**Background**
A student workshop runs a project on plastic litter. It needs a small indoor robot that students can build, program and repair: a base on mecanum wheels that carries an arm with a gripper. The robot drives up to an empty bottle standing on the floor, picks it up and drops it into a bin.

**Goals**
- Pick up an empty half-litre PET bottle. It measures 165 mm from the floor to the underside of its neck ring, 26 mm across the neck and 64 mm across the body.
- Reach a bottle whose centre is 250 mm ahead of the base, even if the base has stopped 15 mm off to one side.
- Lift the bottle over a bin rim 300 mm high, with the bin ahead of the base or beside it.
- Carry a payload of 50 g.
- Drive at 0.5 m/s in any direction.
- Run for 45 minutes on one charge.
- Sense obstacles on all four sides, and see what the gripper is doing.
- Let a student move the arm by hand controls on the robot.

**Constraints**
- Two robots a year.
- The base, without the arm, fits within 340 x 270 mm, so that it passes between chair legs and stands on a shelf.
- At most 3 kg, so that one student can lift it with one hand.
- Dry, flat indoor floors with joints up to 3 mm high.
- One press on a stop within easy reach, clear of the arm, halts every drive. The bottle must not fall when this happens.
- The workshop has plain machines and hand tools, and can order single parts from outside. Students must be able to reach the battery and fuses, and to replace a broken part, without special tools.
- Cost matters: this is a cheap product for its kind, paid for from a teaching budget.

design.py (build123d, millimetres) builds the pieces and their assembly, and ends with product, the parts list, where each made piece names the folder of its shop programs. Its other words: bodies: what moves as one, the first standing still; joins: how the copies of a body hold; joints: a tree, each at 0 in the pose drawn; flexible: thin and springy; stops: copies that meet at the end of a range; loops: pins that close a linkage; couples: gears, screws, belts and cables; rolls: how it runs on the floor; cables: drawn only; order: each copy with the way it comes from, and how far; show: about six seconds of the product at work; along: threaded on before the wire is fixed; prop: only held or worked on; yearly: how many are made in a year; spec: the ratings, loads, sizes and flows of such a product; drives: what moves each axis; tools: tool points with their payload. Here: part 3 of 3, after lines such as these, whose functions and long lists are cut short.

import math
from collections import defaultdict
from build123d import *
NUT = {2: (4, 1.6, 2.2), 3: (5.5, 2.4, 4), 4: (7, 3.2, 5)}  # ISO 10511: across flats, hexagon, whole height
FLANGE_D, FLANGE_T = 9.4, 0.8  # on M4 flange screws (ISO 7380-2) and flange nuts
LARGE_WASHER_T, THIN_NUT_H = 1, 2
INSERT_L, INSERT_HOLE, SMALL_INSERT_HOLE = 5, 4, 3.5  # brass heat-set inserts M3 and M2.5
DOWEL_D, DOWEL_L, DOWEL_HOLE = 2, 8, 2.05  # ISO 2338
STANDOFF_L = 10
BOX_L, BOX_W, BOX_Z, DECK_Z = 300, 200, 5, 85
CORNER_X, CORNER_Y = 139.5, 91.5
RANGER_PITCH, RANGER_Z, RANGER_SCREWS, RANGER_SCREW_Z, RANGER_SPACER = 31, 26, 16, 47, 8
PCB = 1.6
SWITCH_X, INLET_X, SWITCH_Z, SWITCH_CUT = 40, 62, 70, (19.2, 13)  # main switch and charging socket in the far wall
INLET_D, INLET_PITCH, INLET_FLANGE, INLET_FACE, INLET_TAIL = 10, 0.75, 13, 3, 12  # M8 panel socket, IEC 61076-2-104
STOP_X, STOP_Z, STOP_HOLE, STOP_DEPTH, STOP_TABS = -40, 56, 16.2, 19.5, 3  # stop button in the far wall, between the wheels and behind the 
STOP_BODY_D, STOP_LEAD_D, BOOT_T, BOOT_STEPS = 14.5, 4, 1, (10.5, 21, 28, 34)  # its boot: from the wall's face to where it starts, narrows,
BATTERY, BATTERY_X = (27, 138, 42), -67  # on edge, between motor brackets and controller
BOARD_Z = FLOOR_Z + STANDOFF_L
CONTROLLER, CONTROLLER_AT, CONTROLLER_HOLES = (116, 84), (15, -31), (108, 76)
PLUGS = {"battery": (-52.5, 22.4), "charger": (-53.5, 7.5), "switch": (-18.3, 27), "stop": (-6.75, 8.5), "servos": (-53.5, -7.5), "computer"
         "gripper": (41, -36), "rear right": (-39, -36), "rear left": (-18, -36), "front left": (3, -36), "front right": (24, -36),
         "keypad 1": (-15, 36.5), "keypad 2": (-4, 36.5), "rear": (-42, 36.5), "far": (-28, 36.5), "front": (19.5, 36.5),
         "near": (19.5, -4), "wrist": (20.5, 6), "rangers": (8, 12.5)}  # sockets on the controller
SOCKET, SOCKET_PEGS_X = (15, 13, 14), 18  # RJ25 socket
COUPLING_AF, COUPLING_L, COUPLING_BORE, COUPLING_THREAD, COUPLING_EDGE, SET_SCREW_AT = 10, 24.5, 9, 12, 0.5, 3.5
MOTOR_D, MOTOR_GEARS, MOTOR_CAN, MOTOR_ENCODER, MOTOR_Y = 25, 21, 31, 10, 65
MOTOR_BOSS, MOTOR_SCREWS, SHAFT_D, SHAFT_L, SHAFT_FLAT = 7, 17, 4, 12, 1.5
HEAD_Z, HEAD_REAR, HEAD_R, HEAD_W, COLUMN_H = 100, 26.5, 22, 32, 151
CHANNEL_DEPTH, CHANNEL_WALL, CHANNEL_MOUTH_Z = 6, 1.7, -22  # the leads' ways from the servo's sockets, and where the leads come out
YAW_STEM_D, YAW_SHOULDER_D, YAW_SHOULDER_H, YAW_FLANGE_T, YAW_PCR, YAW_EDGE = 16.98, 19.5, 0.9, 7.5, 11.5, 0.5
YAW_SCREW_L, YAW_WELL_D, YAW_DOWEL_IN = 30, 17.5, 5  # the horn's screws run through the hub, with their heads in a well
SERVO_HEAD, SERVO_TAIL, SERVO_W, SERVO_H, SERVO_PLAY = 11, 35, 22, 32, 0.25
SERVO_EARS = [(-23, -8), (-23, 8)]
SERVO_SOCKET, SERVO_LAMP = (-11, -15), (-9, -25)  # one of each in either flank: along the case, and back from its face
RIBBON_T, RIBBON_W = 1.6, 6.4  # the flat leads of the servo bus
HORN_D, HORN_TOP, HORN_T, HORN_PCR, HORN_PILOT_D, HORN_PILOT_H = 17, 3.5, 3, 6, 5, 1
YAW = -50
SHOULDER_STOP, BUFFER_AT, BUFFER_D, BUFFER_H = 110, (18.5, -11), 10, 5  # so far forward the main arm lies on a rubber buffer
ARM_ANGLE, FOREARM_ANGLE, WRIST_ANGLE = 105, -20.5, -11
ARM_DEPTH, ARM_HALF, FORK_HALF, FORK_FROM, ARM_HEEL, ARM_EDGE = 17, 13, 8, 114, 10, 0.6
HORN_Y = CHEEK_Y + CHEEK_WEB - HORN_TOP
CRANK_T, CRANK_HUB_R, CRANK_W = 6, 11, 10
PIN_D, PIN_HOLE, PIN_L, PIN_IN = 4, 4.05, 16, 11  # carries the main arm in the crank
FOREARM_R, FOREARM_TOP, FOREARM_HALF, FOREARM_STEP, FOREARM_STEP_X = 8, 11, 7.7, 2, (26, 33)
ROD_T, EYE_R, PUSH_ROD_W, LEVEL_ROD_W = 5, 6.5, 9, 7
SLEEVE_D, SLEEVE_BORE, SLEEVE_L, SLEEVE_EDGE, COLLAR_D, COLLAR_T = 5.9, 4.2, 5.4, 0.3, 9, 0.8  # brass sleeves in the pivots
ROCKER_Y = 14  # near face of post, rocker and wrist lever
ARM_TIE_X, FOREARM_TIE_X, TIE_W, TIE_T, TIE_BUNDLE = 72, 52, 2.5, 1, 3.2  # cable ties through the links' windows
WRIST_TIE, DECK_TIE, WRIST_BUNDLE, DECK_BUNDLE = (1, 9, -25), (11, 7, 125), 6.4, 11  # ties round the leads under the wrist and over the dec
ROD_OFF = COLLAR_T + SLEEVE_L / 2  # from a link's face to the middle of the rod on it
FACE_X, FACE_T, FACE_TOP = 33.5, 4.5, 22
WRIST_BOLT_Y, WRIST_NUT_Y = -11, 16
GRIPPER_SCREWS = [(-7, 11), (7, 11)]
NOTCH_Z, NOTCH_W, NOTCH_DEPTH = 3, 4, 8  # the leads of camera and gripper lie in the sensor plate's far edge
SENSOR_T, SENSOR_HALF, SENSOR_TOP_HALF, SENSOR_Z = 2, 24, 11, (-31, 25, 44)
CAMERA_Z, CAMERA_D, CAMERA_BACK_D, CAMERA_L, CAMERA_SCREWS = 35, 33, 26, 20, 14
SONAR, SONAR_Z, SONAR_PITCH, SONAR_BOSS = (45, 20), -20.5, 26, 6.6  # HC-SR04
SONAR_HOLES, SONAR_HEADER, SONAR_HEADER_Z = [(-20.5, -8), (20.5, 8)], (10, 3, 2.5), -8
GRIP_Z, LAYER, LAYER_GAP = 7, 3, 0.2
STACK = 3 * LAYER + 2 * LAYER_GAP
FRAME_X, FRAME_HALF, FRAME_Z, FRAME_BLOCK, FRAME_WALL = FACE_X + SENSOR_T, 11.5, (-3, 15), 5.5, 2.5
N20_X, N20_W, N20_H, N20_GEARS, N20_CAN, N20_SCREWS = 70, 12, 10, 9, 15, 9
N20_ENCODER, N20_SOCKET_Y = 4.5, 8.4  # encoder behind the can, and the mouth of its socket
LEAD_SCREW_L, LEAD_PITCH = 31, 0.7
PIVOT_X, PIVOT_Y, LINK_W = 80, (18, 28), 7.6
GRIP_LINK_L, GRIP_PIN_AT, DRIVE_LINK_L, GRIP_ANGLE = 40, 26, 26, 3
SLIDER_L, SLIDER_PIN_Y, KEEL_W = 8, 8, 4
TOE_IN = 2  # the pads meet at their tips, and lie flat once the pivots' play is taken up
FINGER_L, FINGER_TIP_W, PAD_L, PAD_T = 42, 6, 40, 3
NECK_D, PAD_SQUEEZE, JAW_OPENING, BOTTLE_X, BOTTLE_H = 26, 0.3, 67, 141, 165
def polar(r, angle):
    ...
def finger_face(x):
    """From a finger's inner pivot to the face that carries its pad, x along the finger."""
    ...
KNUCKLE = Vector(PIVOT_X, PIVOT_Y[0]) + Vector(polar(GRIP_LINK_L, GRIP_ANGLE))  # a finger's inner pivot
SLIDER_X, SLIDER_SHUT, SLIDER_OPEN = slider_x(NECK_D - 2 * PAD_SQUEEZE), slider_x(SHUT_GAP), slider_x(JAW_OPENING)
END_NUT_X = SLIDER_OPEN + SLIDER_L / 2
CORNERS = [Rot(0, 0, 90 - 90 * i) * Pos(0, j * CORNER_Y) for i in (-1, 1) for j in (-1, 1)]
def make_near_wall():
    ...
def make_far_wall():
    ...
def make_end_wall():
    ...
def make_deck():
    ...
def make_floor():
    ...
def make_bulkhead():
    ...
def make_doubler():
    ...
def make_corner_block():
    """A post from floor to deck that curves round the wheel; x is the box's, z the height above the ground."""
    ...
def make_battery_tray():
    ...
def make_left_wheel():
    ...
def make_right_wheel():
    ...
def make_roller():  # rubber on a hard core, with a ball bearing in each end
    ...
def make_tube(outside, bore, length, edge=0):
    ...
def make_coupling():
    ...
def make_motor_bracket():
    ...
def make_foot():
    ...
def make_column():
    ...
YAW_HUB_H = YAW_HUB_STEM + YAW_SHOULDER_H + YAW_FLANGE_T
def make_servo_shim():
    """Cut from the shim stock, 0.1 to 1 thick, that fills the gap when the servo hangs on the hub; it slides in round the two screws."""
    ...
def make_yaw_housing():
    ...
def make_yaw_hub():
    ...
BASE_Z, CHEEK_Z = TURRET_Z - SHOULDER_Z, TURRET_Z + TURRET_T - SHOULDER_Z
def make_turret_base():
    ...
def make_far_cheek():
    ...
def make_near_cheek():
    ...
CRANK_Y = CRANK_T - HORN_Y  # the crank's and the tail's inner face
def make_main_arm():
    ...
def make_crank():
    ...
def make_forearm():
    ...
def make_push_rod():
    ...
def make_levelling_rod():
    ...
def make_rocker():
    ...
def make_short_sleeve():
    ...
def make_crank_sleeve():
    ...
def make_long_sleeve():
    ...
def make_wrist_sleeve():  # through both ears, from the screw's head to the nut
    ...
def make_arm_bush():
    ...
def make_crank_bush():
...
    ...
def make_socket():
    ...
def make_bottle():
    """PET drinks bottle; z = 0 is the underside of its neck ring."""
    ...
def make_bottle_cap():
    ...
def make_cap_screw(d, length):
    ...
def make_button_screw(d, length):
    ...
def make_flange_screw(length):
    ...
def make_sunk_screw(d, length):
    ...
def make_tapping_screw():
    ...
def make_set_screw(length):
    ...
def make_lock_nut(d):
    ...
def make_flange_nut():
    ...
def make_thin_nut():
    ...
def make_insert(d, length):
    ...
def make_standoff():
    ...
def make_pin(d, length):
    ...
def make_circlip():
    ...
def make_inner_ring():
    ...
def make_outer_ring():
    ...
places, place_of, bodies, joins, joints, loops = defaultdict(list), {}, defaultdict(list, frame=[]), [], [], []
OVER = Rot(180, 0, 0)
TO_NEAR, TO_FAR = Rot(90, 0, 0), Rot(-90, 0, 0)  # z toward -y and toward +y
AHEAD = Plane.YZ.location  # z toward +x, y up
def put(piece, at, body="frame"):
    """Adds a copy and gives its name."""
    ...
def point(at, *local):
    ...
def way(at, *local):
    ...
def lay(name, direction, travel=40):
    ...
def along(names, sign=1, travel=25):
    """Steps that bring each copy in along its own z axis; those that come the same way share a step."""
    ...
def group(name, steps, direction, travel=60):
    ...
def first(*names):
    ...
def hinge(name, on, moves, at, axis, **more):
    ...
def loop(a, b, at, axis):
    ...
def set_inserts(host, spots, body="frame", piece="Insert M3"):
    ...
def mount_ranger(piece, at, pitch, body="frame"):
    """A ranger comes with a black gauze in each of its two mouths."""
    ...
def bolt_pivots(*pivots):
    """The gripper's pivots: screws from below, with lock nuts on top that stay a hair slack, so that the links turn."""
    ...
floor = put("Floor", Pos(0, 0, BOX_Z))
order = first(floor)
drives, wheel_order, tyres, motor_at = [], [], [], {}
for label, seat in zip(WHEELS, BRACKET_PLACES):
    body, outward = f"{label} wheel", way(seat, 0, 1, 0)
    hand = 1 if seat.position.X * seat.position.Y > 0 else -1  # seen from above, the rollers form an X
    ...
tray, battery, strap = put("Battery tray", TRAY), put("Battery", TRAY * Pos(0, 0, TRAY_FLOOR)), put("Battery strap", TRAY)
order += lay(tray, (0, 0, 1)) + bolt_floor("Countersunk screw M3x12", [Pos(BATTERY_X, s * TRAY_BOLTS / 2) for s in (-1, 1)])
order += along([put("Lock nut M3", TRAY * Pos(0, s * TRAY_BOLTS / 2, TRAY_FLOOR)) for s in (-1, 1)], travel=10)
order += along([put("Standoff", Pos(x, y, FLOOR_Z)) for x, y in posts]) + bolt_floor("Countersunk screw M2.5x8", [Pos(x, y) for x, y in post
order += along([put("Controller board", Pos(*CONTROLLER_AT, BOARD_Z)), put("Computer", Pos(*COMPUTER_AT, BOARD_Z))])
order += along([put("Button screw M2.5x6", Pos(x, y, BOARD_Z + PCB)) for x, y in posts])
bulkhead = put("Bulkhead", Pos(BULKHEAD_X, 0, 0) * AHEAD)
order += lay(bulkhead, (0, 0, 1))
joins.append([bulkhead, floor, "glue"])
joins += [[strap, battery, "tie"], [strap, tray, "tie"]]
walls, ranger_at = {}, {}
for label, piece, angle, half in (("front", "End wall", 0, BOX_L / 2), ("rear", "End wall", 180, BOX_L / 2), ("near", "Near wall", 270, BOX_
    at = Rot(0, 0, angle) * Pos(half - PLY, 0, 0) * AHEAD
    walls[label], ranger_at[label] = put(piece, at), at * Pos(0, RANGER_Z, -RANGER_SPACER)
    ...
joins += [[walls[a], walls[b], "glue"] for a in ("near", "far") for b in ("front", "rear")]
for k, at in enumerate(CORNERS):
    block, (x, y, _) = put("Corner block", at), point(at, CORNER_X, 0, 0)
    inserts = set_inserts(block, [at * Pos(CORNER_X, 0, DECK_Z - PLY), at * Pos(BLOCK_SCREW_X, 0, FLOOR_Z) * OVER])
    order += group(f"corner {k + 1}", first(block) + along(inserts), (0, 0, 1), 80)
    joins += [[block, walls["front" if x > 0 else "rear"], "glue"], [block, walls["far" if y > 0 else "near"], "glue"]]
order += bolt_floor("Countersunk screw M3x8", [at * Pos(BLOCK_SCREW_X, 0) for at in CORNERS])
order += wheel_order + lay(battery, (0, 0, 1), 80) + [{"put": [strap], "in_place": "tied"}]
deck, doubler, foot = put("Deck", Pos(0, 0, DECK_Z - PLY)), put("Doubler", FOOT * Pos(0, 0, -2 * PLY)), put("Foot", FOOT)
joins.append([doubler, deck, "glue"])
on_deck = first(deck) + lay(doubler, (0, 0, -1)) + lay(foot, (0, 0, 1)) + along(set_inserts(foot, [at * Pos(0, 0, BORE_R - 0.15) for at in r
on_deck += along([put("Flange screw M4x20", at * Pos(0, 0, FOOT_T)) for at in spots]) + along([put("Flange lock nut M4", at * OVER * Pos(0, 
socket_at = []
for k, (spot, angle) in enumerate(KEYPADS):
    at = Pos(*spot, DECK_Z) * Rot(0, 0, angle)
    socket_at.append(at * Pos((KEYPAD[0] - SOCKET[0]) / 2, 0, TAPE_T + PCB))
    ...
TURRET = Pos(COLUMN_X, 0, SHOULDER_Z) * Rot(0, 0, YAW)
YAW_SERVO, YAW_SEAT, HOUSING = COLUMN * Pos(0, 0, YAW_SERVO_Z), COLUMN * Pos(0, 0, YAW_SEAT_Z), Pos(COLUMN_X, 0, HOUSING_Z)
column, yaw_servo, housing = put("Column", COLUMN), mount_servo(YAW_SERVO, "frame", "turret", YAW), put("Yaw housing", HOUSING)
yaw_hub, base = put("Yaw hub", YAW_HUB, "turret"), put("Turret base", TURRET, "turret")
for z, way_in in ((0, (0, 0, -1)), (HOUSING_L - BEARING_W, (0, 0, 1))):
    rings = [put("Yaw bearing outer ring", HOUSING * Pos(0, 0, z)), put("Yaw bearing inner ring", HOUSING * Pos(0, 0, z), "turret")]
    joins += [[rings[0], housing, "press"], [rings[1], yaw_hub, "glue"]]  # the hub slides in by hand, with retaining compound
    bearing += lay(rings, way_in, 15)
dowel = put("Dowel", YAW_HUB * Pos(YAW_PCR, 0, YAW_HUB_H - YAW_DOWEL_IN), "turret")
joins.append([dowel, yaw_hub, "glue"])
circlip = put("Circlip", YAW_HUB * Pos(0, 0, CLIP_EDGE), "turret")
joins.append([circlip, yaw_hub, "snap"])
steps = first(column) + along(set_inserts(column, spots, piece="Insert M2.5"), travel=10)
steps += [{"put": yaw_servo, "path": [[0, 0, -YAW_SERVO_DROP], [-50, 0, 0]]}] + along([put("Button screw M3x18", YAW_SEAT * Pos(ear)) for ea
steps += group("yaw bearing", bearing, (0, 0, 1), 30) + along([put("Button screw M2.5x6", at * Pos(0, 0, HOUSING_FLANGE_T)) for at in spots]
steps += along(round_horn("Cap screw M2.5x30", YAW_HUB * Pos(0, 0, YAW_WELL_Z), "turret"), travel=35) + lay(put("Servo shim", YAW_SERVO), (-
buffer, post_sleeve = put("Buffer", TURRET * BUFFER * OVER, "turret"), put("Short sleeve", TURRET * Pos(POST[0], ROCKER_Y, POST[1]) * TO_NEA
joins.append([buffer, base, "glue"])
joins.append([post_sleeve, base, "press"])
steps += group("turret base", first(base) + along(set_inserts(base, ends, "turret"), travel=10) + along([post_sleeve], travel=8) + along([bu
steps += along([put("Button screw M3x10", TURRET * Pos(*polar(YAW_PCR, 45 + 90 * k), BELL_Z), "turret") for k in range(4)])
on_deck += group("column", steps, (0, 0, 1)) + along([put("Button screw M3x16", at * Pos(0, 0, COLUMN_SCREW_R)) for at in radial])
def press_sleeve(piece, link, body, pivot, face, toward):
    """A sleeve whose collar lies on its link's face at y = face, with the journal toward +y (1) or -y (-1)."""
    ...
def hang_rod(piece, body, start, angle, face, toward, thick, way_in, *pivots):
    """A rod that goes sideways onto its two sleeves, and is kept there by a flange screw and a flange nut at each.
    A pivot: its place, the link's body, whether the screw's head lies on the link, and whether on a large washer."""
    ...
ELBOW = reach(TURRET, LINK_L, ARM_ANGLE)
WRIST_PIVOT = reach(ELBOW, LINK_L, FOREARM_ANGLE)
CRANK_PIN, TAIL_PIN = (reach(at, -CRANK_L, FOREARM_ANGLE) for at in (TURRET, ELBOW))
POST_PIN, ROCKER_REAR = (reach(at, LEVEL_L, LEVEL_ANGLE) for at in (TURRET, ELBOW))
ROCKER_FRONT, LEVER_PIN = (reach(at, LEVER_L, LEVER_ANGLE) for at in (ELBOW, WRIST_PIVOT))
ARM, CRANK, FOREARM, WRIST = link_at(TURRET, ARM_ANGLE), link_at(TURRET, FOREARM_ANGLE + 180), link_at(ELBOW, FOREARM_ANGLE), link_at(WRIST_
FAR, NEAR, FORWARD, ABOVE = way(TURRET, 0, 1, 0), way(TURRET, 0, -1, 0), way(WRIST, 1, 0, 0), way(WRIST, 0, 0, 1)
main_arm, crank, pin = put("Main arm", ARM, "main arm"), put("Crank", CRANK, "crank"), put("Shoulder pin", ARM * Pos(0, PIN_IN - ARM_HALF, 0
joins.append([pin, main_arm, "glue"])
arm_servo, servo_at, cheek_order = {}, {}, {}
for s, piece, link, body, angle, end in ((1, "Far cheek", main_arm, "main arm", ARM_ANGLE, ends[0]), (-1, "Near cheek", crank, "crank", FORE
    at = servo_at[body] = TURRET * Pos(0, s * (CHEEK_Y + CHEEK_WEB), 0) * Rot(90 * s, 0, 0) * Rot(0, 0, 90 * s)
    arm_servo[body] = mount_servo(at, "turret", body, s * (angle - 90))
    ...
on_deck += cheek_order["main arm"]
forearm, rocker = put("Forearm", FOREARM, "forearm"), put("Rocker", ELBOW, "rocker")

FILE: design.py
on_deck += group("forearm", first(forearm) + press_sleeve("Crank sleeve", forearm, "forearm", TAIL_PIN, CRANK_Y, 1), way(ARM, 1, 0, 0))
on_deck += press_sleeve("Long sleeve", main_arm, "main arm", ELBOW, ARM_HALF, 1)
on_deck += group("rocker", first(rocker) + press_sleeve("Short sleeve", rocker, "rocker", ROCKER_REAR, ROCKER_Y, -1)
                 + press_sleeve("Short sleeve", rocker, "rocker", ROCKER_FRONT, ROCKER_Y + ROD_T, 1), FAR, 20)
on_deck += along([put("Flange screw M4x40", ELBOW * TO_NEAR * Pos(0, 0, ARM_HALF), "main arm")], travel=45)
on_deck += along([put("Flange lock nut M4", ELBOW * TO_FAR * Pos(0, 0, ARM_HALF + COLLAR_T + SLEEVE_L), "main arm")])
BEHIND = way(ARM, 0, 0, 1)
on_deck += hang_rod("Levelling rod", "lower levelling rod", POST_PIN, ARM_ANGLE, ROCKER_Y, -1, ROD_T, way(TURRET, -1, 0, 0), (POST_PIN, "turret", False, False), (ROCKER_REAR, "rocker", True, False))
on_deck += cheek_order["crank"]
on_deck += hang_rod("Push rod", "push rod", CRANK_PIN, ARM_ANGLE, CRANK_Y, 1, CRANK_T, BEHIND, (CRANK_PIN, "crank", True, False), (TAIL_PIN, "forearm", True, False))

# ---- Joints of the arm; the controller moves shoulder and elbow so that main arm and forearm stay between 31 and 149 degrees to each other
ACROSS = (0, 1, 0)
hinge("yaw", "frame", "turret", TURRET * Pos(0, 0, BASE_Z - 7), (0, 0, 1), range=[-90 - YAW, 90 - YAW])
hinge("shoulder", "turret", "main arm", TURRET * Pos(0, HORN_Y, 0), ACROSS, range=[-7, SHOULDER_STOP], after={"elbow": 16})
hinge("elbow", "turret", "crank", TURRET * Pos(0, -HORN_Y, 0), ACROSS, range=[-45, 58], after={"shoulder": 40})
hinge("forearm pivot", "main arm", "forearm", ELBOW, ACROSS)
hinge("wrist pivot", "forearm", "wrist", WRIST_PIVOT, ACROSS)
hinge("push rod", "crank", "push rod", CRANK_PIN * Pos(0, CRANK_Y + ROD_OFF, 0), ACROSS)
hinge("rocker", "main arm", "rocker", ELBOW * Pos(0, ROCKER_Y + ROD_T / 2, 0), ACROSS)
hinge("lower levelling rod", "turret", "lower levelling rod", POST_PIN * Pos(0, ROCKER_Y - ROD_OFF, 0), ACROSS)
hinge("upper levelling rod", "rocker", "upper levelling rod", ROCKER_FRONT * Pos(0, ROCKER_Y + ROD_T + ROD_OFF, 0), ACROSS)
loop("push rod", "forearm", TAIL_PIN * Pos(0, CRANK_Y + ROD_OFF, 0), ACROSS)
loop("lower levelling rod", "rocker", ROCKER_REAR * Pos(0, ROCKER_Y - ROD_OFF, 0), ACROSS)
loop("upper levelling rod", "wrist", LEVER_PIN * Pos(0, ROCKER_Y + ROD_T + ROD_OFF, 0), ACROSS)

# ---- Gripper
frame = put("Gripper frame", WRIST, "wrist")
N20 = WRIST * Pos(N20_X, 0, GRIP_Z) * AHEAD
SLIDER = WRIST * Pos(SLIDER_X, 0, GRIP_Z)
n20, lead_screw, slider = put("Gripper motor", N20, "wrist"), put("Lead screw", N20, "lead screw"), put("Slider", SLIDER, "slider")
lead_nut = put("Lead nut", SLIDER * Pos(SLIDER_L / 2, 0, 0) * AHEAD, "slider")
end_nut = put("End nut, thread lock", WRIST * Pos(END_NUT_X, 0, GRIP_Z) * AHEAD, "lead screw")  # on the screw's axis; the controller stops short of it
joins.append([lead_nut, slider, "press"])
joins.append([end_nut, lead_screw, "glue"])  # high-strength thread lock
gripper = first(frame) + along(set_inserts(frame, [WRIST * Pos(FRAME_X, y, z) * AHEAD * OVER for y, z in GRIPPER_SCREWS], "wrist"))
gripper += lay([n20, lead_screw], ABOVE, 30) + along([put("Cap screw M1.6x4", N20 * Pos(s * N20_SCREWS / 2, 0, FRAME_WALL), "wrist") for s in (-1, 1)], travel=35)
gripper += group("slider", first(slider) + along([lead_nut]), FORWARD, 35) + along([end_nut], travel=12)
STROKE = [round(x - SLIDER_X, 2) for x in (SLIDER_SHUT, SLIDER_OPEN)]
hinge("lead screw", "wrist", "lead screw", N20, (0, 0, 1))
joints.append({"name": "gripper", "type": "slide", "on": "wrist", "moves": "slider", "at": point(SLIDER), "axis": FORWARD, "range": STROKE})
pads = []
for label, flip in (("left", Location()), ("right", OVER)):
    hand = WRIST * Pos(0, 0, GRIP_Z) * flip
    inner, outer = (hand * Pos(PIVOT_X, y, 0) * Rot(0, 0, GRIP_ANGLE) for y in PIVOT_Y)
    knuckle, start, end = hand * Pos(KNUCKLE), hand * Pos(SLIDER_X, SLIDER_PIN_Y, 0), inner * Pos(GRIP_PIN_AT, 0, 0)
    run = (hand.inverse() * end).position - Vector(SLIDER_X, SLIDER_PIN_Y)
    drive_link = put("Drive link", start * Rot(0, 0, math.degrees(math.atan2(run.Y, run.X))) * Pos(0, 0, -LAYER / 2), f"{label} drive link")
    finger = put("Finger", knuckle, f"{label} finger")
    pads.append(put("Finger pad", knuckle * Pos(FINGER_L, -finger_face(FINGER_L), 0) * Rot(0, 0, -TOE_IN) * Pos(-PAD_L / 2, 0, 0) * TO_NEAR, f"{label} finger"))
    joins.append([pads[-1], finger, "glue"])
    gripper += lay(drive_link, way(hand, 1, 0.3, 0), 15) + bolt_pivots((start * flip, "slider"))
    lower, upper, pivots = [], [], []
    for piece, at, pins in (("Inner link", inner, (0, GRIP_PIN_AT, GRIP_LINK_L)), ("Outer link", outer, (0, GRIP_LINK_L))):
        body = f"{label} {piece.lower()}"
        lower.append(put(piece, at * Pos(0, 0, -STACK / 2), body))
        upper.append(put(piece, at * Pos(0, 0, STACK / 2 - LAYER), body))
        pivots += [(at * Pos(x, 0, 0) * flip, body) for x in pins]
        hinge(body, "wrist", body, at, (0, 0, 1))
    gripper += along(lower, -1, 15) + group(f"{label} finger", first(finger) + along(pads[-1:]), FORWARD, 30) + along(upper, travel=15) + bolt_pivots(*pivots)
    hinge(f"{label} finger", f"{label} inner link", f"{label} finger", knuckle, (0, 0, 1))
    hinge(f"{label} drive link", "slider", f"{label} drive link", start, (0, 0, 1))
    loop(f"{label} outer link", f"{label} finger", outer * Pos(GRIP_LINK_L, 0, 0), (0, 0, 1))
    loop(f"{label} drive link", f"{label} inner link", end, (0, 0, 1))

# ---- Wrist with camera and ranger
wrist, plate = put("Wrist", WRIST, "wrist"), put("Sensor plate", WRIST, "wrist")
CAMERA, SONAR_AT = WRIST * Pos(FRAME_X, 0, CAMERA_Z) * AHEAD, WRIST * Pos(FACE_X - SONAR_BOSS, 0, SONAR_Z) * AHEAD
sensors = first(plate) + along([put("Camera", CAMERA, "wrist")])
sensors += along([put("Button screw M2.5x8", CAMERA * Pos(s * CAMERA_SCREWS / 2, 0, -SENSOR_T) * OVER, "wrist") for s in (-1, 1)])
sensors += along(mount_ranger("Wrist ranger", SONAR_AT, SONAR_PITCH, "wrist"), -1) + along([put("Tapping screw", SONAR_AT * Pos(x, y, -PCB) * OVER, "wrist") for x, y in SONAR_HOLES])
steps = first(wrist) + press_sleeve("Short sleeve", wrist, "wrist", LEVER_PIN, ROCKER_Y + ROD_T, 1) + group("sensors", sensors, FORWARD) + group("gripper", gripper, FORWARD)
steps += along([put("Button screw M3x12", WRIST * Pos(FACE_X - FACE_T, y, z) * AHEAD * OVER, "wrist") for y, z in GRIPPER_SCREWS], travel=14)
on_deck += group("hand", steps, way(FOREARM, 1, 0, 0)) + press_sleeve("Wrist sleeve", wrist, "wrist", WRIST, WRIST_NUT_Y, -1)
on_deck += along([put("Lock nut M4", WRIST * Pos(0, WRIST_NUT_Y, 0) * TO_FAR, "wrist")]) + along([put("Cap screw M4x35", WRIST * Pos(0, WRIST_BOLT_Y, 0) * TO_NEAR, "wrist")], travel=40)
on_deck += hang_rod("Levelling rod", "upper levelling rod", ROCKER_FRONT, FOREARM_ANGLE, ROCKER_Y + ROD_T, 1, ROD_T, (0, 0, 1), (ROCKER_FRONT, "rocker", True, False), (LEVER_PIN, "wrist", True, True))

# ---- Cable ties on the far rails and round the loose leads
for piece, link, body, at in (("Arm tie", main_arm, "main arm", ARM * Pos(ARM_TIE_X, ARM_HALF, 0)), ("Forearm tie", forearm, "forearm", FOREARM * Pos(FOREARM_TIE_X, FOREARM_HALF, 0))):
    tie = put(piece, at, body)
    joins.append([tie, link, "tie"])
    on_deck.append({"put": [tie], "in_place": "tied"})
UNDER_WRIST, OVER_DECK = WRIST * Pos(WRIST_TIE) * Rot(0, 98, 0), Pos(DECK_TIE) * Rot(0, 13, 0) * Rot(0, 0, 180)

# ---- The leads are plugged in while the deck lies crosswise on the open box; its four screws come last
order += group("deck", on_deck, (0, 0, 1)) + along([put("Deck screw", at * Pos(CORNER_X, 0, DECK_Z)) for at in CORNERS])
order += [{"put": [tie], "in_place": "tied"} for tie in (put("Wrist tie", UNDER_WRIST, "wrist"), put("Deck tie", OVER_DECK))]

# ---- The bottle in the gripper
BOTTLE = WRIST * Pos(BOTTLE_X, 0, GRIP_Z + STACK / 2)
bottle, cap = put("Bottle", BOTTLE, "bottle"), put("Bottle cap", BOTTLE * Pos(0, 0, 1.5), "bottle")
order += lay([bottle, cap], FORWARD, 60)
joints.append({"name": "bottle", "type": "slide", "on": "wrist", "moves": "bottle", "at": point(BOTTLE), "axis": FORWARD, "range": [0, 60], "loose": True})

drives += [{"joint": joint, "by": servo[:2], "rated": 0.6, "peak": 1.2, "speed": 300} for joint, servo in (("yaw", yaw_servo), ("shoulder", arm_servo["main arm"]), ("elbow", arm_servo["crank"]))]
# The N20 gives 0.008 N m rated and 0.016 N m at its current limit, at 500 rpm; the M4 screw turns 26% of that into thrust
drives.append({"joint": "gripper", "by": [n20, lead_screw], "rated": 19, "peak": 38, "speed": 5.8})


# ======== Wiring


def cable(d, finish, start, end, *legs):
    """A cable that sets out along start and arrives along end; a leg is a body, the place that its points count from, and the points."""
    spots = [(body, Vector(point(at, *spot))) for body, at, *run in legs for spot in run]
    ways = [Vector(start), *[(b - a).normalized() * (c - b).length + (c - b).normalized() * (b - a).length for (_, a), (_, b), (_, c) in zip(spots, spots[1:], spots[2:])], Vector(end)]
    return {"d": d, "finish": finish, "through": [[body, [round(v, 2) for v in spot], [round(v, 3) for v in to.normalized()]] for (body, spot), to in zip(spots, ways)]}


def plug(name, x=0, y=0):
    return CONTROLLER_AT[0] + PLUGS[name][0] + x, CONTROLLER_AT[1] + PLUGS[name][1] + y, BOARD_Z + PCB


def fixed(*spots):
    return "frame", Location(), *spots


def from_plug(name, x=0, y=0):
    return fixed(plug(name, x, y))


def ranger_plug(label):
    return "frame", ranger_at[label], (0, 8, -PCB - 6)


def servo_plug(body, at, flank):
    return body, at, (SERVO_SOCKET[0], flank * SERVO_W / 2, SERVO_SOCKET[1])


def in_channel(flank):
    """From a socket of the yaw servo along its channel to the pocket's mouth."""
    x, z, bend = *SERVO_SOCKET, 3 * RIBBON_T
    turn = [(x - bend + polar(bend, angle)[0], flank * (SERVO_W / 2 + polar(bend, angle)[1]), z - drop) for angle, drop in ((0, 0), (50, 0.6), (100, 2.5))]
    return *turn, (-HEAD_REAR, flank * (HEAD_W / 2 - CHANNEL_WALL - RIBBON_T / 2 - 0.4), CHANNEL_MOUTH_Z)


def through_tie(body, at, radius, angle, *heights):
    return body, at, *[(*polar(radius, angle), z) for z in heights]


def arm_run(s, angle):
    """From the controller to the forearm's end, s beside the middle of the bundle: a loop in the box, three ties, a bow round the elbow, and one that the wrist draws on."""
    return (fixed((32 + s, -66 + s, 47), (-11 + s, -82 + s, 64), (-41 + s, -55 + s, 69), (-19 + s, -20 + s, 69), (-5 + s, -2, 88)),
            through_tie("frame", OVER_DECK, 3.6, angle, -8, 8), fixed((27 + s, 12 - s, 174), (62 + s, 48 - s, 206), (100 + s, 72 - s, 228)),
            ("turret", TURRET, (-53 - s, 73, -49), (-45 - s, 52, -7), (-27 - s, 36, 26)),
            ("main arm", ARM, (54, 21, s + 4), (ARM_TIE_X, ARM_HALF + TIE_BUNDLE / 2, s + TIE_BUNDLE / 2), (102, 25, s + 3), (130, 47, s + 2)),
            ("forearm", FOREARM, (14, 46, s - 3), (33, 18, s - 1), (FOREARM_TIE_X, FOREARM_HALF + TIE_BUNDLE / 2, s), (67, 17, s - 2), (76, 36, s - 7), (92, 46, s - 10),
             (107, 35, s - 9), (112, 16, s - 11), (126, 9, s - 20)))


RISE, FALL, SHEATH, RED = (0, 0, 1), (0, 0, -1), "black plastic", "red plastic"
ENCODER_PLUG = (0, MOTOR_D / 2, 3 - MOTOR_GEARS - MOTOR_CAN - 8)
N20_PLUG = (N20_X - N20_GEARS - N20_CAN - N20_ENCODER / 2, N20_SOCKET_Y, GRIP_Z)

# Supply rails
#   FUSED  11.1 V from the 3S battery (4 Ah, 25 C) through an XT60 plug and the 20 A fuse; 16 A with every drive stalled
#   CHARGE 12.6 V, 1 A (0.25 C) from the robot's own constant-current, constant-voltage charger, by the keyed M8 socket and a 1.5 A fuse to FUSED;
#          the pack's board balances the cells, and cuts off by cell voltage and by its thermistor
#   VM     11.1 V from FUSED through relay K1 (30 A); 3 A at work, 11 A as the wheels start, 15.4 A at most
#   VBAT   11.1 V, 0.7 A from FUSED through a 2 A resettable fuse and the main switch (10 A), which so carries no motor current
#   RUN    from VBAT through the stop button's first contact: K1's coil, and 22 ohms that charge VM; a delay of 0.15 s then lets K1 close
#          The stop cuts both, and with them all eight drives. Its second contact goes to the Pico, which shuts the bridges, has the servos halted,
#          and waits for a fresh start; it refuses one if VM has not fallen. One sheathed lead of three cores, AWG 22, serves both contacts
#   +5V    2 A from VBAT by the R-78B converter: computer with camera 1 A, Pico 0.05 A
#   +3V3   0.15 A from +5V by the AMS1117: five encoders, five rangers, two keypads
# Drives and inputs
#   wheel motors     one DRV8871 each on VM, limited to 2.7 A; two cores AWG 22, and four AWG 28 for the encoder, whose A and B go to the Pico
#   gripper motor    a fifth DRV8871, limited to 0.2 A; six cores AWG 28, with a plug at each end. By its encoder the Pico finds zero on the shut pads,
#                    stops short of the end nut, and cuts the current as soon as the jaws stand on the load; the lead screw then locks itself
#   servos           driver and encoder built in; one flat bus of four cores AWG 22 (VM through a 5 A fuse, ground, two data lines; 4.5 A at stall) runs yaw, shoulder, elbow,
#                    in at one flank of a servo and out at the other
#   computer         four cores to its pin header: 5 V, ground, and the serial port that runs the servo bus; six more bring it the rangers' signals
#   rangers          three cores to each wall's one-wire ranger, four to the wrist's (trigger and echo)
#   keypads          a resistor ladder each, to an analogue input of the Pico; a third one reads VM
#   camera and Pico  USB to the computer; the converters and drivers are cooled through the vents, without a fan
# Six leads pass the deck's front opening, each with a plug and a loop in the box, so that the deck can be laid crosswise on the rim
# Between two ties, a lead is at least 15 mm longer than its shortest way in any pose
cables = [
    *[cable(3.2, finish, RISE, (0, -1, 0), from_plug("battery", y=s * 3.6),
            fixed((-43 + 2 * s, 10 + 3 * s, 54), (-58 + 4 * s, 60, 66), (BATTERY_X + 4 * s, BATTERY[1] / 2 + 21, 48), (BATTERY_X + 4 * s, BATTERY[1] / 2, 27))) for s, finish in ((-1, SHEATH), (1, RED))],
    *[cable(1.6, RED, RISE, (0, 1, 0), from_plug("switch", y=s * 1.25), fixed((10 + s, 18 + s * 2, 56), (x - 6, 56, 68), (x, 82, SWITCH_Z))) for s, x in ((-1, SWITCH_X), (1, SWITCH_X - 7))],
    cable(STOP_LEAD_D, SHEATH, RISE, (0, 1, 0), from_plug("stop"), fixed((2, -16, 43), (-22, 4, 52), (-37, 32, 55)), ("frame", STOP, (0, 0, -BOOT_STEPS[-1] - 8), (0, 0, -BOOT_STEPS[-2]), (0, 0, 3 - STOP_DEPTH))),
    cable(2.6, SHEATH, RISE, (0, 1, 0), from_plug("charger"), fixed((-28, -14, 42), (-6, 14, 45), (26, 42, 47), (54, 64, 62)), ("frame", INLET, (0, 0, -INLET_TAIL))),
    cable(3.2, SHEATH, RISE, FALL, from_plug("computer"), fixed((16, 18, 42), (-5, 45, 52), (-23, 63, 47), (-29, 68.5, 28.1))),
    cable(3, SHEATH, RISE, FALL, from_plug("rangers"), fixed((26, -2, 46), (22, 34, 56), (11, 62, 48), (8, 68.5, 28.1))),
    cable(2.8, "blue plastic", (0, 1, 0), (-1, 0, 0), fixed((*plug("USB")[:2], 24), (58, 33, 24), (44.5, 45, 24))),

    cable(4, SHEATH, RISE, FALL, from_plug("front right"), fixed((50, -46, 54), (74, -14, 61), (96, -9, 61)), ("frame", motor_at["front right"], ENCODER_PLUG)),
    cable(4, SHEATH, RISE, FALL, from_plug("front left"), fixed((36, -38, 58), (70, 3, 61), (96, 8, 61)), ("frame", motor_at["front left"], ENCODER_PLUG)),
    cable(4, SHEATH, RISE, FALL, from_plug("rear right"), fixed((-46, -52, 56), (-91, -18, 64)), ("frame", motor_at["rear right"], ENCODER_PLUG)),
    cable(4, SHEATH, RISE, FALL, from_plug("rear left"), fixed((-30, -42, 58), (-90, 0, 65)), ("frame", motor_at["rear left"], ENCODER_PLUG)),
    cable(2.4, SHEATH, RISE, (1, 0, 0), from_plug("front"), fixed((52, 3, 48), (82, 0, 50), (108, 0, 48), (122, 0, 37)), ranger_plug("front")),
    cable(2.4, SHEATH, RISE, (-1, 0, 0), from_plug("rear"), fixed((-42, -6, 60), (-76, 3, 60), (-94, 0, 52), (-108, 0, 48), (-122, 0, 37)), ranger_plug("rear")),
    cable(2.4, SHEATH, RISE, (0, -1, 0), from_plug("near"), fixed((24, -45, 40), (9, -62, 40), (1, -73, 36)), ranger_plug("near")),
    cable(2.4, SHEATH, RISE, (0, 1, 0), from_plug("far"), fixed((-10, 20, 38), (-2, 56, 38)), ranger_plug("far")),
    # keypads: round the column's head and down through the front opening
    cable(3.5, SHEATH, way(socket_at[0], 1, 0, 0), FALL, ("frame", socket_at[0], (SOCKET[0] / 2, 0, SOCKET[2] / 2)),
          fixed((-74, 9, 102), (-36, -5, 126), (3, -22, 139), (34, -36, 167), (61, -42, 198), (85, -42, 212), (104, -30, 229), (114, -13, 251), (110, 9, 260), (95, 26, 255),
                (74, 28, 240), (52, 22, 212), (29, 12, 172)), through_tie("frame", OVER_DECK, 3.5, 250, 8, -8),
          fixed((3, 9, 90), (-12, 20, 72), (-26, 44, 71), (-8, 64, 71), (12, 46, 68), (4, 18, 56), plug("keypad 1"))),
    cable(4, "#8c8f92 plastic", way(socket_at[1], 1, 0, 0), FALL, ("frame", socket_at[1], (SOCKET[0] / 2, 0, SOCKET[2] / 2)),
          fixed((-54, -2, 95), (-13, -30, 104), (18, -42, 123), (52, -48, 147), (79, -47, 174), (100, -37, 199), (113, -25, 223), (119, -10, 246), (115, 11, 257), (98, 30, 254),
                (74, 32, 238), (50, 26, 209), (26, 15, 172)), through_tie("frame", OVER_DECK, 3.4, 320, 8, -8),
          fixed((-1, 10, 90), (-17, 17, 74), (-32, 44, 74), (-8, 70, 74), (18, 48, 72), (14, 18, 54), plug("keypad 2"))),
    # servo bus
    cable(RIBBON_T, SHEATH, RISE, (0, -1, 0), from_plug("servos"), fixed((-44, -41, 56), (-63, -33, 71), (-70, -12, 73), (-44, -4, 73), (-12, -4, 73), (4, 3, 92)),
          through_tie("frame", OVER_DECK, 3.4, 178, -8, 8), fixed((28, 7, 172), (37, 11, 208), (46, 13, 230)), ("frame", YAW_SERVO, *in_channel(1)[::-1])),
    cable(RIBBON_T, SHEATH, (0, -1, 0), way(TURRET, 1, 0, 0), ("frame", YAW_SERVO, *in_channel(-1)), fixed((53, -15, 235.5), (51.5, -20.5, 234), (56.5, -25.5, 233.5), (72, -28, 236), (90, -28, 242), (108, -15, 258), (116, 8, 265),
          (112, 34, 252), (107, 37, 227), (109, 52, 212), (118, 69, 228)),  # the loop that lets the turret turn
          ("turret", TURRET, (-24, 58, -58), (-27, 46, -26)), servo_plug("turret", servo_at["main arm"], 1)),
    cable(RIBBON_T, SHEATH, way(TURRET, 1, 0, 0), way(TURRET, -1, 0, 0), servo_plug("turret", servo_at["crank"], 1),
          ("turret", TURRET, (29, -35, -14), (44, -24, -28), (57, -8, -41), (65, 10, -34), (66, 25, -21), (50, 37, -13), (30, 42, -10)), servo_plug("turret", servo_at["main arm"], -1)),
    # camera: under the arm's sweep, up its far side and through the ties
    cable(2.8, "white plastic", (1, 0, 0), way(WRIST, -0.2, -0.6, 0.8),
          fixed((44.5, 45, 32), (64, 36, 44), (68, 4, 70), (64, -48, 72), (38, -82, 72), (10, -62, 72), (4, -24, 73),
                (2, -8, 95), (17, -18, 126), (36, -32, 168), (55, -42, 206), (81, -42, 238)),
          ("turret", TURRET, (39, -25, -56), (41, -6, -45), (41, 17, -33), (40, 28, -13), (30, 31, 9)),
          ("main arm", ARM, (22, 30, -20), (46, 22, -9), (ARM_TIE_X, ARM_HALF + TIE_BUNDLE / 2, -TIE_BUNDLE), (96, 28, -3)),
          ("forearm", FOREARM, (18, 48, -24), (21, 30, -3), (39, 9, 15), (66, 2, 17), (88, 12, 11), (102, 15, -4), (120, 13, -20)),
          through_tie("wrist", UNDER_WRIST, 1.75, 60, -4, 4), ("wrist", WRIST, (17, 18, -17), (25, 22, -2), (FACE_X + 1, 22.2, NOTCH_Z), (45, 20, 11), (45, 9, 23))),
    # gripper and wrist ranger: behind the column and along the far flanks of the arm
    cable(3, SHEATH, RISE, way(WRIST, 0.25, -1, 0.4), from_plug("gripper"), *arm_run(TIE_BUNDLE / 2, 100), through_tie("wrist", UNDER_WRIST, 1.65, 180, -4, 4),
          ("wrist", WRIST, (16, 14, -16), (26, 18, 0), (FACE_X + 1, 19, NOTCH_Z), N20_PLUG)),
    cable(2.6, SHEATH, RISE, ABOVE, from_plug("wrist"), *arm_run(-TIE_BUNDLE / 2, 40), through_tie("wrist", UNDER_WRIST, 1.8, 300, -4, 1),
          ("wrist", WRIST, (4, 8, -27), (10, 9, -37), (13, 6, -41), (19, 1, -39)), ("wrist", SONAR_AT, (0, SONAR_HEADER_Z - SONAR_HEADER[1] / 2, -PCB - SONAR_HEADER[2] / 2))),
]


def copies(piece, shape):
    return [at * shape for at in places[piece]]


if __name__ == "__main__":
    assembly = Compound(children=[
        *copies("Floor", make_floor()),  # Floor
        *copies("Near wall", make_near_wall()),  # Near wall
        *copies("Far wall", make_far_wall()),  # Far wall
        *copies("End wall", make_end_wall()),  # End wall
        *copies("Deck", make_deck()),  # Deck
        *copies("Doubler", make_doubler()),  # Doubler
        *copies("Bulkhead", make_bulkhead()),  # Bulkhead
        *copies("Corner block", make_corner_block()),  # Corner block
        *copies("Battery tray", make_battery_tray()),  # Battery tray
        *copies("Motor bracket", make_motor_bracket()),  # Motor bracket
        *copies("Coupling", make_coupling()),  # Coupling
        *copies("Left mecanum wheel", make_left_wheel()),  # Left mecanum wheel
        *copies("Right mecanum wheel", make_right_wheel()),  # Right mecanum wheel
        *copies("Roller", make_roller()),  # Roller
        *copies("Foot", make_foot()),  # Foot
        *copies("Column", make_column()),  # Column
        *copies("Yaw housing", make_yaw_housing()),  # Yaw housing
        *copies("Yaw hub", make_yaw_hub()),  # Yaw hub
        *copies("Servo shim", make_servo_shim()),  # Servo shim
        *copies("Turret base", make_turret_base()),  # Turret base
        *copies("Far cheek", make_far_cheek()),  # Far cheek
        *copies("Near cheek", make_near_cheek()),  # Near cheek
        *copies("Main arm", make_main_arm()),  # Main arm
        *copies("Crank", make_crank()),  # Crank
        *copies("Forearm", make_forearm()),  # Forearm
        *copies("Push rod", make_push_rod()),  # Push rod
        *copies("Levelling rod", make_levelling_rod()),  # Levelling rod
        *copies("Rocker", make_rocker()),  # Rocker
        *copies("Short sleeve", make_short_sleeve()),  # Short sleeve
        *copies("Crank sleeve", make_crank_sleeve()),  # Crank sleeve
        *copies("Long sleeve", make_long_sleeve()),  # Long sleeve
        *copies("Wrist sleeve", make_wrist_sleeve()),  # Wrist sleeve
        *copies("Arm bush", make_arm_bush()),  # Arm bush
        *copies("Crank bush", make_crank_bush()),  # Crank bush
        *copies("Wrist", make_wrist()),  # Wrist
        *copies("Sensor plate", make_sensor_plate()),  # Sensor plate
        *copies("Gripper frame", make_gripper_frame()),  # Gripper frame
        *copies("Slider", make_slider()),  # Slider
        *copies("Inner link", make_inner_link()),  # Inner link
        *copies("Outer link", make_outer_link()),  # Outer link
        *copies("Drive link", make_drive_link()),  # Drive link
        *copies("Finger", make_finger()),  # Finger
        *copies("Finger pad", make_pad()),  # Finger pad
        *copies("Controller board", make_controller_board()),  # Controller board
        *copies("Keypad board", make_keypad_board()),  # Keypad board
        *copies("Board tape", make_board_tape()),  # Board tape
        *copies("Wheel motor", make_wheel_motor()),  # Wheel motor
        *copies("Wheel motor shaft", make_wheel_motor_shaft()),  # Wheel motor shaft
        *copies("Servo", make_servo()),  # Servo
        *copies("Servo horn", make_servo_horn()),  # Servo horn
        *copies("Servo insert", make_insert(3, INSERT_L)),  # Servo insert
        *copies("Gripper motor", make_gripper_motor()),  # Gripper motor
        *copies("Lead screw", make_lead_screw()),  # Lead screw
        *copies("Ranger", make_ranger()),  # Ranger
        *copies("Wrist ranger", make_wrist_ranger()),  # Wrist ranger
        *copies("Ranger gauze", make_gauze()),  # Ranger gauze
        *copies("Wrist ranger gauze", make_gauze()),  # Wrist ranger gauze
        *copies("Camera", make_camera()),  # Camera
        *copies("Computer", make_computer()),  # Computer
        *copies("Battery", make_battery()),  # Battery
        *copies("Battery strap", make_battery_strap()),  # Battery strap
        *copies("Main switch", make_main_switch()),  # Main switch
        *copies("Stop button", make_stop_button()),  # Stop button
        *copies("Stop button nut", make_stop_button_nut()),  # Stop button nut
        *copies("Stop button boot", make_stop_button_boot()),  # Stop button boot
        *copies("Charging socket", make_charging_socket()),  # Charging socket
        *copies("Charging socket nut", make_charging_socket_nut()),  # Charging socket nut
        *copies("Arm tie", make_arm_tie()),  # Arm tie
        *copies("Forearm tie", make_forearm_tie()),  # Forearm tie
        *copies("Wrist tie", make_bundle_tie(WRIST_BUNDLE)),  # Wrist tie
        *copies("Deck tie", make_bundle_tie(DECK_BUNDLE)),  # Deck tie
        *copies("Buffer", make_buffer()),  # Buffer
        *copies("RJ25 socket", make_socket()),  # RJ25 socket
        *copies("Bottle", make_bottle()),  # Bottle
        *copies("Bottle cap", make_bottle_cap()),  # Bottle cap
        *copies("Yaw bearing outer ring", make_outer_ring()),  # Yaw bearing outer ring
        *copies("Yaw bearing inner ring", make_inner_ring()),  # Yaw bearing inner ring
        *copies("Shoulder pin", make_pin(PIN_D, PIN_L)),  # Shoulder pin
        *copies("Dowel", make_pin(DOWEL_D, DOWEL_L)),  # Dowel
        *copies("Circlip", make_circlip()),  # Circlip
        *copies("Lead nut", make_insert(4, 6)),  # Lead nut
        *copies("Insert M3", make_insert(3, INSERT_L)),  # Insert M3
        *copies("Insert M2.5", make_insert(2.5, INSERT_L)),  # Insert M2.5
        *copies("Standoff", make_standoff()),  # Standoff
        *copies("Ranger spacer", make_tube(8, 4.2, RANGER_SPACER)),  # Ranger spacer
        *copies("Large washer M4", make_tube(12, 4.3, LARGE_WASHER_T)),  # Large washer M4
        *copies("Lock nut M3", make_lock_nut(3)),  # Lock nut M3
        *copies("Lock nut M4", make_lock_nut(4)),  # Lock nut M4
        *copies("Flange lock nut M4", make_flange_nut()),  # Flange lock nut M4
        *copies("End nut, thread lock", make_thin_nut()),  # End nut, thread lock
        *copies("Set screw, thread lock", make_set_screw(4)),  # Set screw, thread lock
        *copies("Tapping screw", make_tapping_screw()),  # Tapping screw
        *copies("Wheel screw, thread lock", make_cap_screw(4, 25)),  # Wheel screw, thread lock
        *copies("Cap screw M1.6x4", make_cap_screw(1.6, 4)),  # Cap screw M1.6x4
        *copies("Cap screw M2.5x6", make_cap_screw(2.5, 6)),  # Cap screw M2.5x6
        *copies("Cap screw M2.5x20", make_cap_screw(2.5, 20)),  # Cap screw M2.5x20
        *copies("Cap screw M2.5x30", make_cap_screw(2.5, YAW_SCREW_L)),  # Cap screw M2.5x30
        *copies("Cap screw M4x35", make_cap_screw(4, 35)),  # Cap screw M4x35
        *copies("Deck screw", make_button_screw(3, 8)),  # Deck screw
        *copies("Cheek screw", make_button_screw(3, 8)),  # Cheek screw
        *copies("Button screw M2.5x6", make_button_screw(2.5, 6)),  # Button screw M2.5x6
        *copies("Button screw M2.5x8", make_button_screw(2.5, 8)),  # Button screw M2.5x8
        *copies("Button screw M3x6", make_button_screw(3, 6)),  # Button screw M3x6
        *copies("Button screw M3x8", make_button_screw(3, 8)),  # Button screw M3x8
        *copies("Button screw M3x10", make_button_screw(3, 10)),  # Button screw M3x10
        *copies("Button screw M3x12", make_button_screw(3, 12)),  # Button screw M3x12
        *copies("Button screw M3x16", make_button_screw(3, 16)),  # Button screw M3x16
        *copies("Button screw M3x18", make_button_screw(3, 18)),  # Button screw M3x18
        *copies("Button screw M4x20", make_button_screw(4, 20)),  # Button screw M4x20
        *copies("Flange screw M4x20", make_flange_screw(20)),  # Flange screw M4x20
        *copies("Flange screw M4x40", make_flange_screw(40)),  # Flange screw M4x40
        *copies("Countersunk screw M2.5x8", make_sunk_screw(2.5, 8)),  # Countersunk screw M2.5x8
        *copies("Countersunk screw M3x8", make_sunk_screw(3, 8)),  # Countersunk screw M3x8
        *copies("Countersunk screw M3x10", make_sunk_screw(3, 10)),  # Countersunk screw M3x10
        *copies("Countersunk screw M3x12", make_sunk_screw(3, 12)),  # Countersunk screw M3x12
    ])


def made(name, material, finish, **more):
    return {name: {"folder": name.lower().replace(" ", "_"), "material": material, "finish": finish, **more}}


def tapped(d, pitch, start, end, male=False):
    return {"male": male, "d": d, "pitch": pitch, "from": list(start), "to": list(end)}


GREY, BLACK = "#55595c plastic", "black plastic"
MOTOR_NAME = "gear motor 25 mm, 12 V 7 W, 30:1 gearbox, 330 rpm, 0.5 N m stall, Hall encoder, suppression capacitor"
SERVO_NAME = "smart bus servo MS-12A, 6 to 12.6 V, 1.2 N m, 305:1, magnetic encoder"
N20_NAME = "micro metal gear motor N20, 12 V, 500 rpm, 0.025 N m stall, M4 lead screw shaft, Hall encoder, suppression capacitor"
WHEEL_NAME = "mecanum wheel 60 mm, aluminium, 8 rubber rollers on ball bearings, 10 mm hexagon socket; set of 2 left and 2 right"
RANGER_NAME, SONAR_NAME = "ultrasonic ranger module 56 x 36, 3.3 to 5 V, 15 mA", "ultrasonic ranger module HC-SR04P, 3.3 to 5 V, 15 mA"
STOP_NAME = "short-body emergency stop 16 mm, red mushroom head 30 mm, 19.5 deep, twist release, 2 NC, 3 A"
TIE_NAME = "cable tie 2.5 x 100, nylon, 80 N"
BOTTLE_NAME = "PET drinks bottle with cap, empty"

product = {
    "name": "Litter-collecting mobile robot with mecanum wheels, arm and gripper",
    "yearly": 2,
    "pieces": {
        **{k: v for name in ("Floor", "Near wall", "Far wall", "End wall", "Deck", "Doubler", "Bulkhead") for k, v in made(name, "plywood", "pine").items()},
        **{k: v for name in ("Corner block", "Battery tray", "Turret base", "Far cheek", "Near cheek", "Main arm", "Crank", "Forearm", "Push rod", "Levelling rod", "Rocker", "Wrist")
           for k, v in made(name, "PETG", GREY).items()},
        **made("Foot", "PETG", "white plastic"),
        **made("Column", "PETG", "#25288c plastic"),
        **made("Sensor plate", "PETG", "#17753c plastic"),
        **made("Gripper frame", "PA12", BLACK),
        **made("Slider", "PA12", BLACK),
        **made("Finger", "PA12", BLACK),
        **made("Inner link", "acetal (POM)", BLACK),
        **made("Outer link", "acetal (POM)", BLACK),
        **made("Drive link", "acetal (POM)", BLACK),
        **made("Finger pad", "rubber", "#d8352a plastic"),  # red rubber
        **made("Board tape", "foam", "black foam"),
        **made("Motor bracket", "aluminium 5052-H32", "aluminium"),
        **made("Servo shim", "stainless steel 304", "stainless steel"),
        **made("Yaw housing", "aluminium 6061-T6", "aluminium"),
        **made("Yaw hub", "aluminium 6061-T6", "aluminium",
               threads=[tapped(3, 0.5, (*polar(YAW_PCR, 45 + 90 * k), YAW_HUB_H), (*polar(YAW_PCR, 45 + 90 * k), YAW_HUB_H - YAW_FLANGE_T)) for k in range(4)]),
        **{k: v for name in ("Short sleeve", "Crank sleeve", "Long sleeve", "Wrist sleeve", "Arm bush", "Crank bush") for k, v in made(name, "brass C360", "brass").items()},
        **made("Controller board", "FR4", "green"),
        **made("Keypad board", "FR4", "black"),
        **{f"{hand} mecanum wheel": {"bought": WHEEL_NAME, "material": "aluminium 6061-T6", "finish": "aluminium", "grams": 56} for hand in ("Left", "Right")},
        "Roller": {"bought": WHEEL_NAME, "material": "TPU", "finish": "black rubber", "grams": 3.8},
        "Coupling": {"bought": "hexagon wheel coupling for a 4 mm shaft, 10 across flats, M4 end, brass", "material": "brass", "finish": "brass", "grams": 15,
                     "threads": [tapped(4, 0.7, (0, 0, COUPLING_L), (0, 0, COUPLING_L - COUPLING_THREAD)), tapped(3, 0.5, (0, COUPLING_AF / 2, SET_SCREW_AT), (0, SHAFT_D / 2, SET_SCREW_AT))]},
        "Wheel motor": {"bought": MOTOR_NAME, "material": "steel", "finish": "zinc steel", "grams": 93,
                        "threads": [tapped(3, 0.5, (s * MOTOR_SCREWS / 2, 0, 0), (s * MOTOR_SCREWS / 2, 0, -6)) for s in (-1, 1)]},
        "Wheel motor shaft": {"bought": MOTOR_NAME, "material": "steel", "finish": "steel", "grams": 1.7},
        "Servo": {"bought": SERVO_NAME, "material": "PA6-GF30", "finish": BLACK, "grams": 58, "threads": [tapped(3, 0.5, (x, y, 0), (x, y, -6)) for x, y in SERVO_EARS]},
        "Servo horn": {"bought": SERVO_NAME, "material": "steel", "finish": "steel", "grams": 6,
                       "threads": [tapped(2.5, 0.45, (*polar(HORN_PCR, 45 + 90 * k), HORN_TOP), (*polar(HORN_PCR, 45 + 90 * k), HORN_TOP - HORN_T)) for k in range(4)]},
        "Servo insert": {"bought": SERVO_NAME, "material": "brass", "finish": "brass", "grams": 0.25, "threads": [tapped(3, 0.5, (0, 0, 0), (0, 0, -INSERT_L))]},
        "Gripper motor": {"bought": N20_NAME, "material": "steel", "finish": "zinc steel", "grams": 10,
                          "threads": [tapped(1.6, 0.35, (s * N20_SCREWS / 2, 0, 0), (s * N20_SCREWS / 2, 0, -2)) for s in (-1, 1)]},
        "Lead screw": {"bought": N20_NAME, "material": "steel", "finish": "steel", "grams": 3, "threads": [tapped(4, LEAD_PITCH, (0, 0, 1), (0, 0, LEAD_SCREW_L), True)]},
        "Ranger": {"bought": RANGER_NAME, "material": "FR4", "finish": "aluminium", "grams": 13},
        "Ranger gauze": {"bought": RANGER_NAME, "material": "PA6", "finish": BLACK, "grams": 0.1},
        "Wrist ranger": {"bought": SONAR_NAME, "material": "FR4", "finish": "aluminium", "grams": 8.5},
        "Wrist ranger gauze": {"bought": SONAR_NAME, "material": "PA6", "finish": BLACK, "grams": 0.1},
        "Camera": {"bought": "USB camera module with wide-angle lens, 5 V 0.2 A", "material": "ABS", "finish": BLACK, "grams": 20,
                   "threads": [tapped(2.5, 0.45, (s * CAMERA_SCREWS / 2, 0, 0), (s * CAMERA_SCREWS / 2, 0, 7)) for s in (-1, 1)]},
        "Computer": {"bought": "single-board computer Raspberry Pi 3 B, 5 V 4 W", "material": "FR4", "finish": "green plastic", "grams": 45},
        "Battery": {"bought": "lithium polymer battery 3S 11.1 V 4 Ah 25 C with 30 A protection board, cell balancer and thermistor cut-out, XT60 lead", "material": "PVC",
                    "finish": "blue plastic", "grams": 330},
        "Battery strap": {"bought": "hook-and-loop strap 20 x 200", "material": "fabric", "finish": "black fabric", "grams": 3},
        "Main switch": {"bought": "rocker switch 21 x 15 for 3 mm panels, 1-pole, 10 A", "material": "PA6", "finish": BLACK, "grams": 4},
        "Stop button": {"bought": STOP_NAME, "material": "PA6", "finish": "red plastic", "grams": 16, "threads": [tapped(16, 1, (0, 0, -10), (0, 0, -0.5), True)]},
        "Stop button nut": {"bought": "fixing ring M16x1", "material": "PA6", "finish": "grey plastic", "grams": 1.5, "threads": [tapped(16, 1, (0, 0, -4), (0, 0, 0))]},
        "Stop button boot": {"bought": "heat-shrink sleeve 16 to 4, glue-lined, polyolefin", "material": "LDPE", "finish": BLACK, "grams": 0.8},
        "Charging socket": {"bought": "circular connector M8 A, 3 pins, female panel socket with leads, front mount, 60 V, 3 A", "material": "brass", "finish": "nickel", "grams": 6,
                            "threads": [tapped(INLET_D, INLET_PITCH, (0, 0, -INLET_TAIL), (0, 0, 0), True)]},

        "Charging socket nut": {"bought": "panel nut M10x0.75, 12 across flats, brass", "material": "brass", "finish": "nickel", "grams": 1,
                                "threads": [tapped(INLET_D, INLET_PITCH, (0, 0, 0), (0, 0, 2.5))]},
        **{name: {"bought": TIE_NAME, "material": "PA6", "finish": BLACK, "grams": 0.2, "flexible": True} for name in ("Arm tie", "Forearm tie", "Wrist tie")},
        "Deck tie": {"bought": TIE_NAME, "material": "PA6", "finish": "white plastic", "grams": 0.2, "flexible": True},
        "Buffer": {"bought": f"FOOT {BUFFER_D}x{BUFFER_H}"},
        "RJ25 socket": {"bought": "modular socket RJ25 6P6C, right angle", "material": "PBT-GF30", "finish": BLACK, "grams": 2.5},
        "Bottle": {"bought": BOTTLE_NAME, "material": "PET", "finish": "clear", "grams": 20, "prop": True},
        "Bottle cap": {"bought": BOTTLE_NAME, "material": "HDPE", "finish": "#12935a plastic", "grams": 2.5, "prop": True},
        "Yaw bearing outer ring": {"bought": "BEARING 6803"},
        "Yaw bearing inner ring": {"bought": "BEARING 6803"},
        "Shoulder pin": {"bought": f"ISO2338 {PIN_D}x{PIN_L}"},
        "Dowel": {"bought": f"ISO2338 {DOWEL_D}x{DOWEL_L}"},
        "Circlip": {"bought": "shaft circlip DIN 471 17 x 1, groove 16.2 x 1.1", "material": "spring steel", "finish": "blackened spring steel", "grams": 0.83},
        "Lead nut": {"bought": "INSERT M4x6"},
        "Insert M3": {"bought": f"INSERT M3x{INSERT_L}"},
        "Insert M2.5": {"bought": f"INSERT M2.5x{INSERT_L}"},
        "Standoff": {"bought": "hexagon standoff M2.5 x 10, female-female, 5 across flats, brass", "material": "brass", "finish": "brass", "grams": 1.4,
                     "threads": [tapped(2.5, 0.45, (0, 0, z), (0, 0, STANDOFF_L / 2)) for z in (0, STANDOFF_L)]},
        "Ranger spacer": {"bought": "round spacer M4 x 8, bore 4.2, outside 8, nylon", "material": "PA6", "finish": "white plastic", "grams": 0.33},
        "Large washer M4": {"bought": "large or penny washer ISO7093 M4, 12 x 1, zinc steel", "material": "steel", "finish": "zinc steel", "grams": 0.8},
        **{f"Lock nut M{d}": {"bought": f"ISO10511 M{d}", "finish": "zinc steel"} for d in (3, 4)},
        "Flange lock nut M4": {"bought": "nylon-insert flange nut M4, 7 across flats, flange 9.4, zinc plated", "material": "steel", "finish": "zinc steel", "grams": 1.2,
                               "threads": [tapped(4, 0.7, (0, 0, 0), (0, 0, FLANGE_T + NUT[4][2]))]},
        "End nut, thread lock": {"bought": "ISO4035 M4", "finish": "blackened steel"},
        "Set screw, thread lock": {"bought": "ISO4026 M3x4"},
        "Tapping screw": {"bought": "TAPPING 2.2x6.5"},
        "Wheel screw, thread lock": {"bought": "ISO4762 M4x25", "finish": "zinc steel"},
        "Deck screw": {"bought": "ISO7380 M3x8", "finish": "blackened steel"},
        "Cheek screw": {"bought": "ISO7380 M3x8", "finish": "blackened steel"},
        **{f"Cap screw {size}": {"bought": f"ISO4762 {size}", "finish": "zinc steel"} for size in ("M1.6x4", "M2.5x6", "M2.5x20", "M2.5x30", "M4x35")},
        **{f"Button screw {size}": {"bought": f"ISO7380 {size}", "finish": "zinc steel"} for size in ("M2.5x6", "M2.5x8", "M3x6", "M3x8", "M3x10", "M3x12", "M3x16", "M3x18", "M4x20")},
        **{f"Countersunk screw {size}": {"bought": f"ISO10642 {size}", "finish": "zinc steel"} for size in ("M2.5x8", "M3x8", "M3x10", "M3x12")},
        **{f"Flange screw M4x{length}": {"bought": f"flanged button head screw ISO 7380-2 M4 x {length}, zinc plated", "material": "steel", "finish": "zinc steel", "grams": grams,
                                         "threads": [tapped(4, 0.7, (0, 0, 0), (0, 0, -length), True)]} for length, grams in ((20, 2.3), (40, 3.9))},
    },
    "bodies": dict(bodies),
    "joins": joins,
    "joints": joints,
    "loops": loops,
    "stops": [{"joint": "gripper", "at": STROKE[0], "between": pads}, {"joint": "gripper", "at": STROKE[1], "between": [slider, end_nut]},
              {"joint": "shoulder", "at": SHOULDER_STOP, "between": [main_arm, buffer]}],
    "couples": [{"follows": "lead screw", "drive": "gripper", "ratio": -360 / LEAD_PITCH, "between": [lead_screw, lead_nut]}],
    "rolls": {"along": [1, 0, 0], "wheels": tyres},
    "drives": drives,
    "tools": [{"on": pads[0], "at": point(BOTTLE, 0, NECK_D / 2, -STACK / 2), "payload_kg": 0.05}],
    "cables": cables,
    "order": order,
    "show": [{"move": {"roll": 150, "yaw": 50, "shoulder": 40}, "seconds": 1.2}, {"move": {"shoulder": 104, "elbow": 55}, "seconds": 1.2},
             {"move": {"gripper": 5.8}, "seconds": 1}, {"move": {"roll": 100, "shoulder": 100, "bottle": 50}, "seconds": 0.6},
             {"move": {"roll": 150, "shoulder": 104, "bottle": 0}, "seconds": 0.6}, {"move": {"gripper": 0}, "seconds": 1},
             {"move": {"roll": 0, "yaw": 0, "shoulder": 0, "elbow": 0}, "seconds": 1.5}],
    "spec": {"grams": 2550, "volts": 11.1, "watts": 41, "run_hours": 0.75},
}
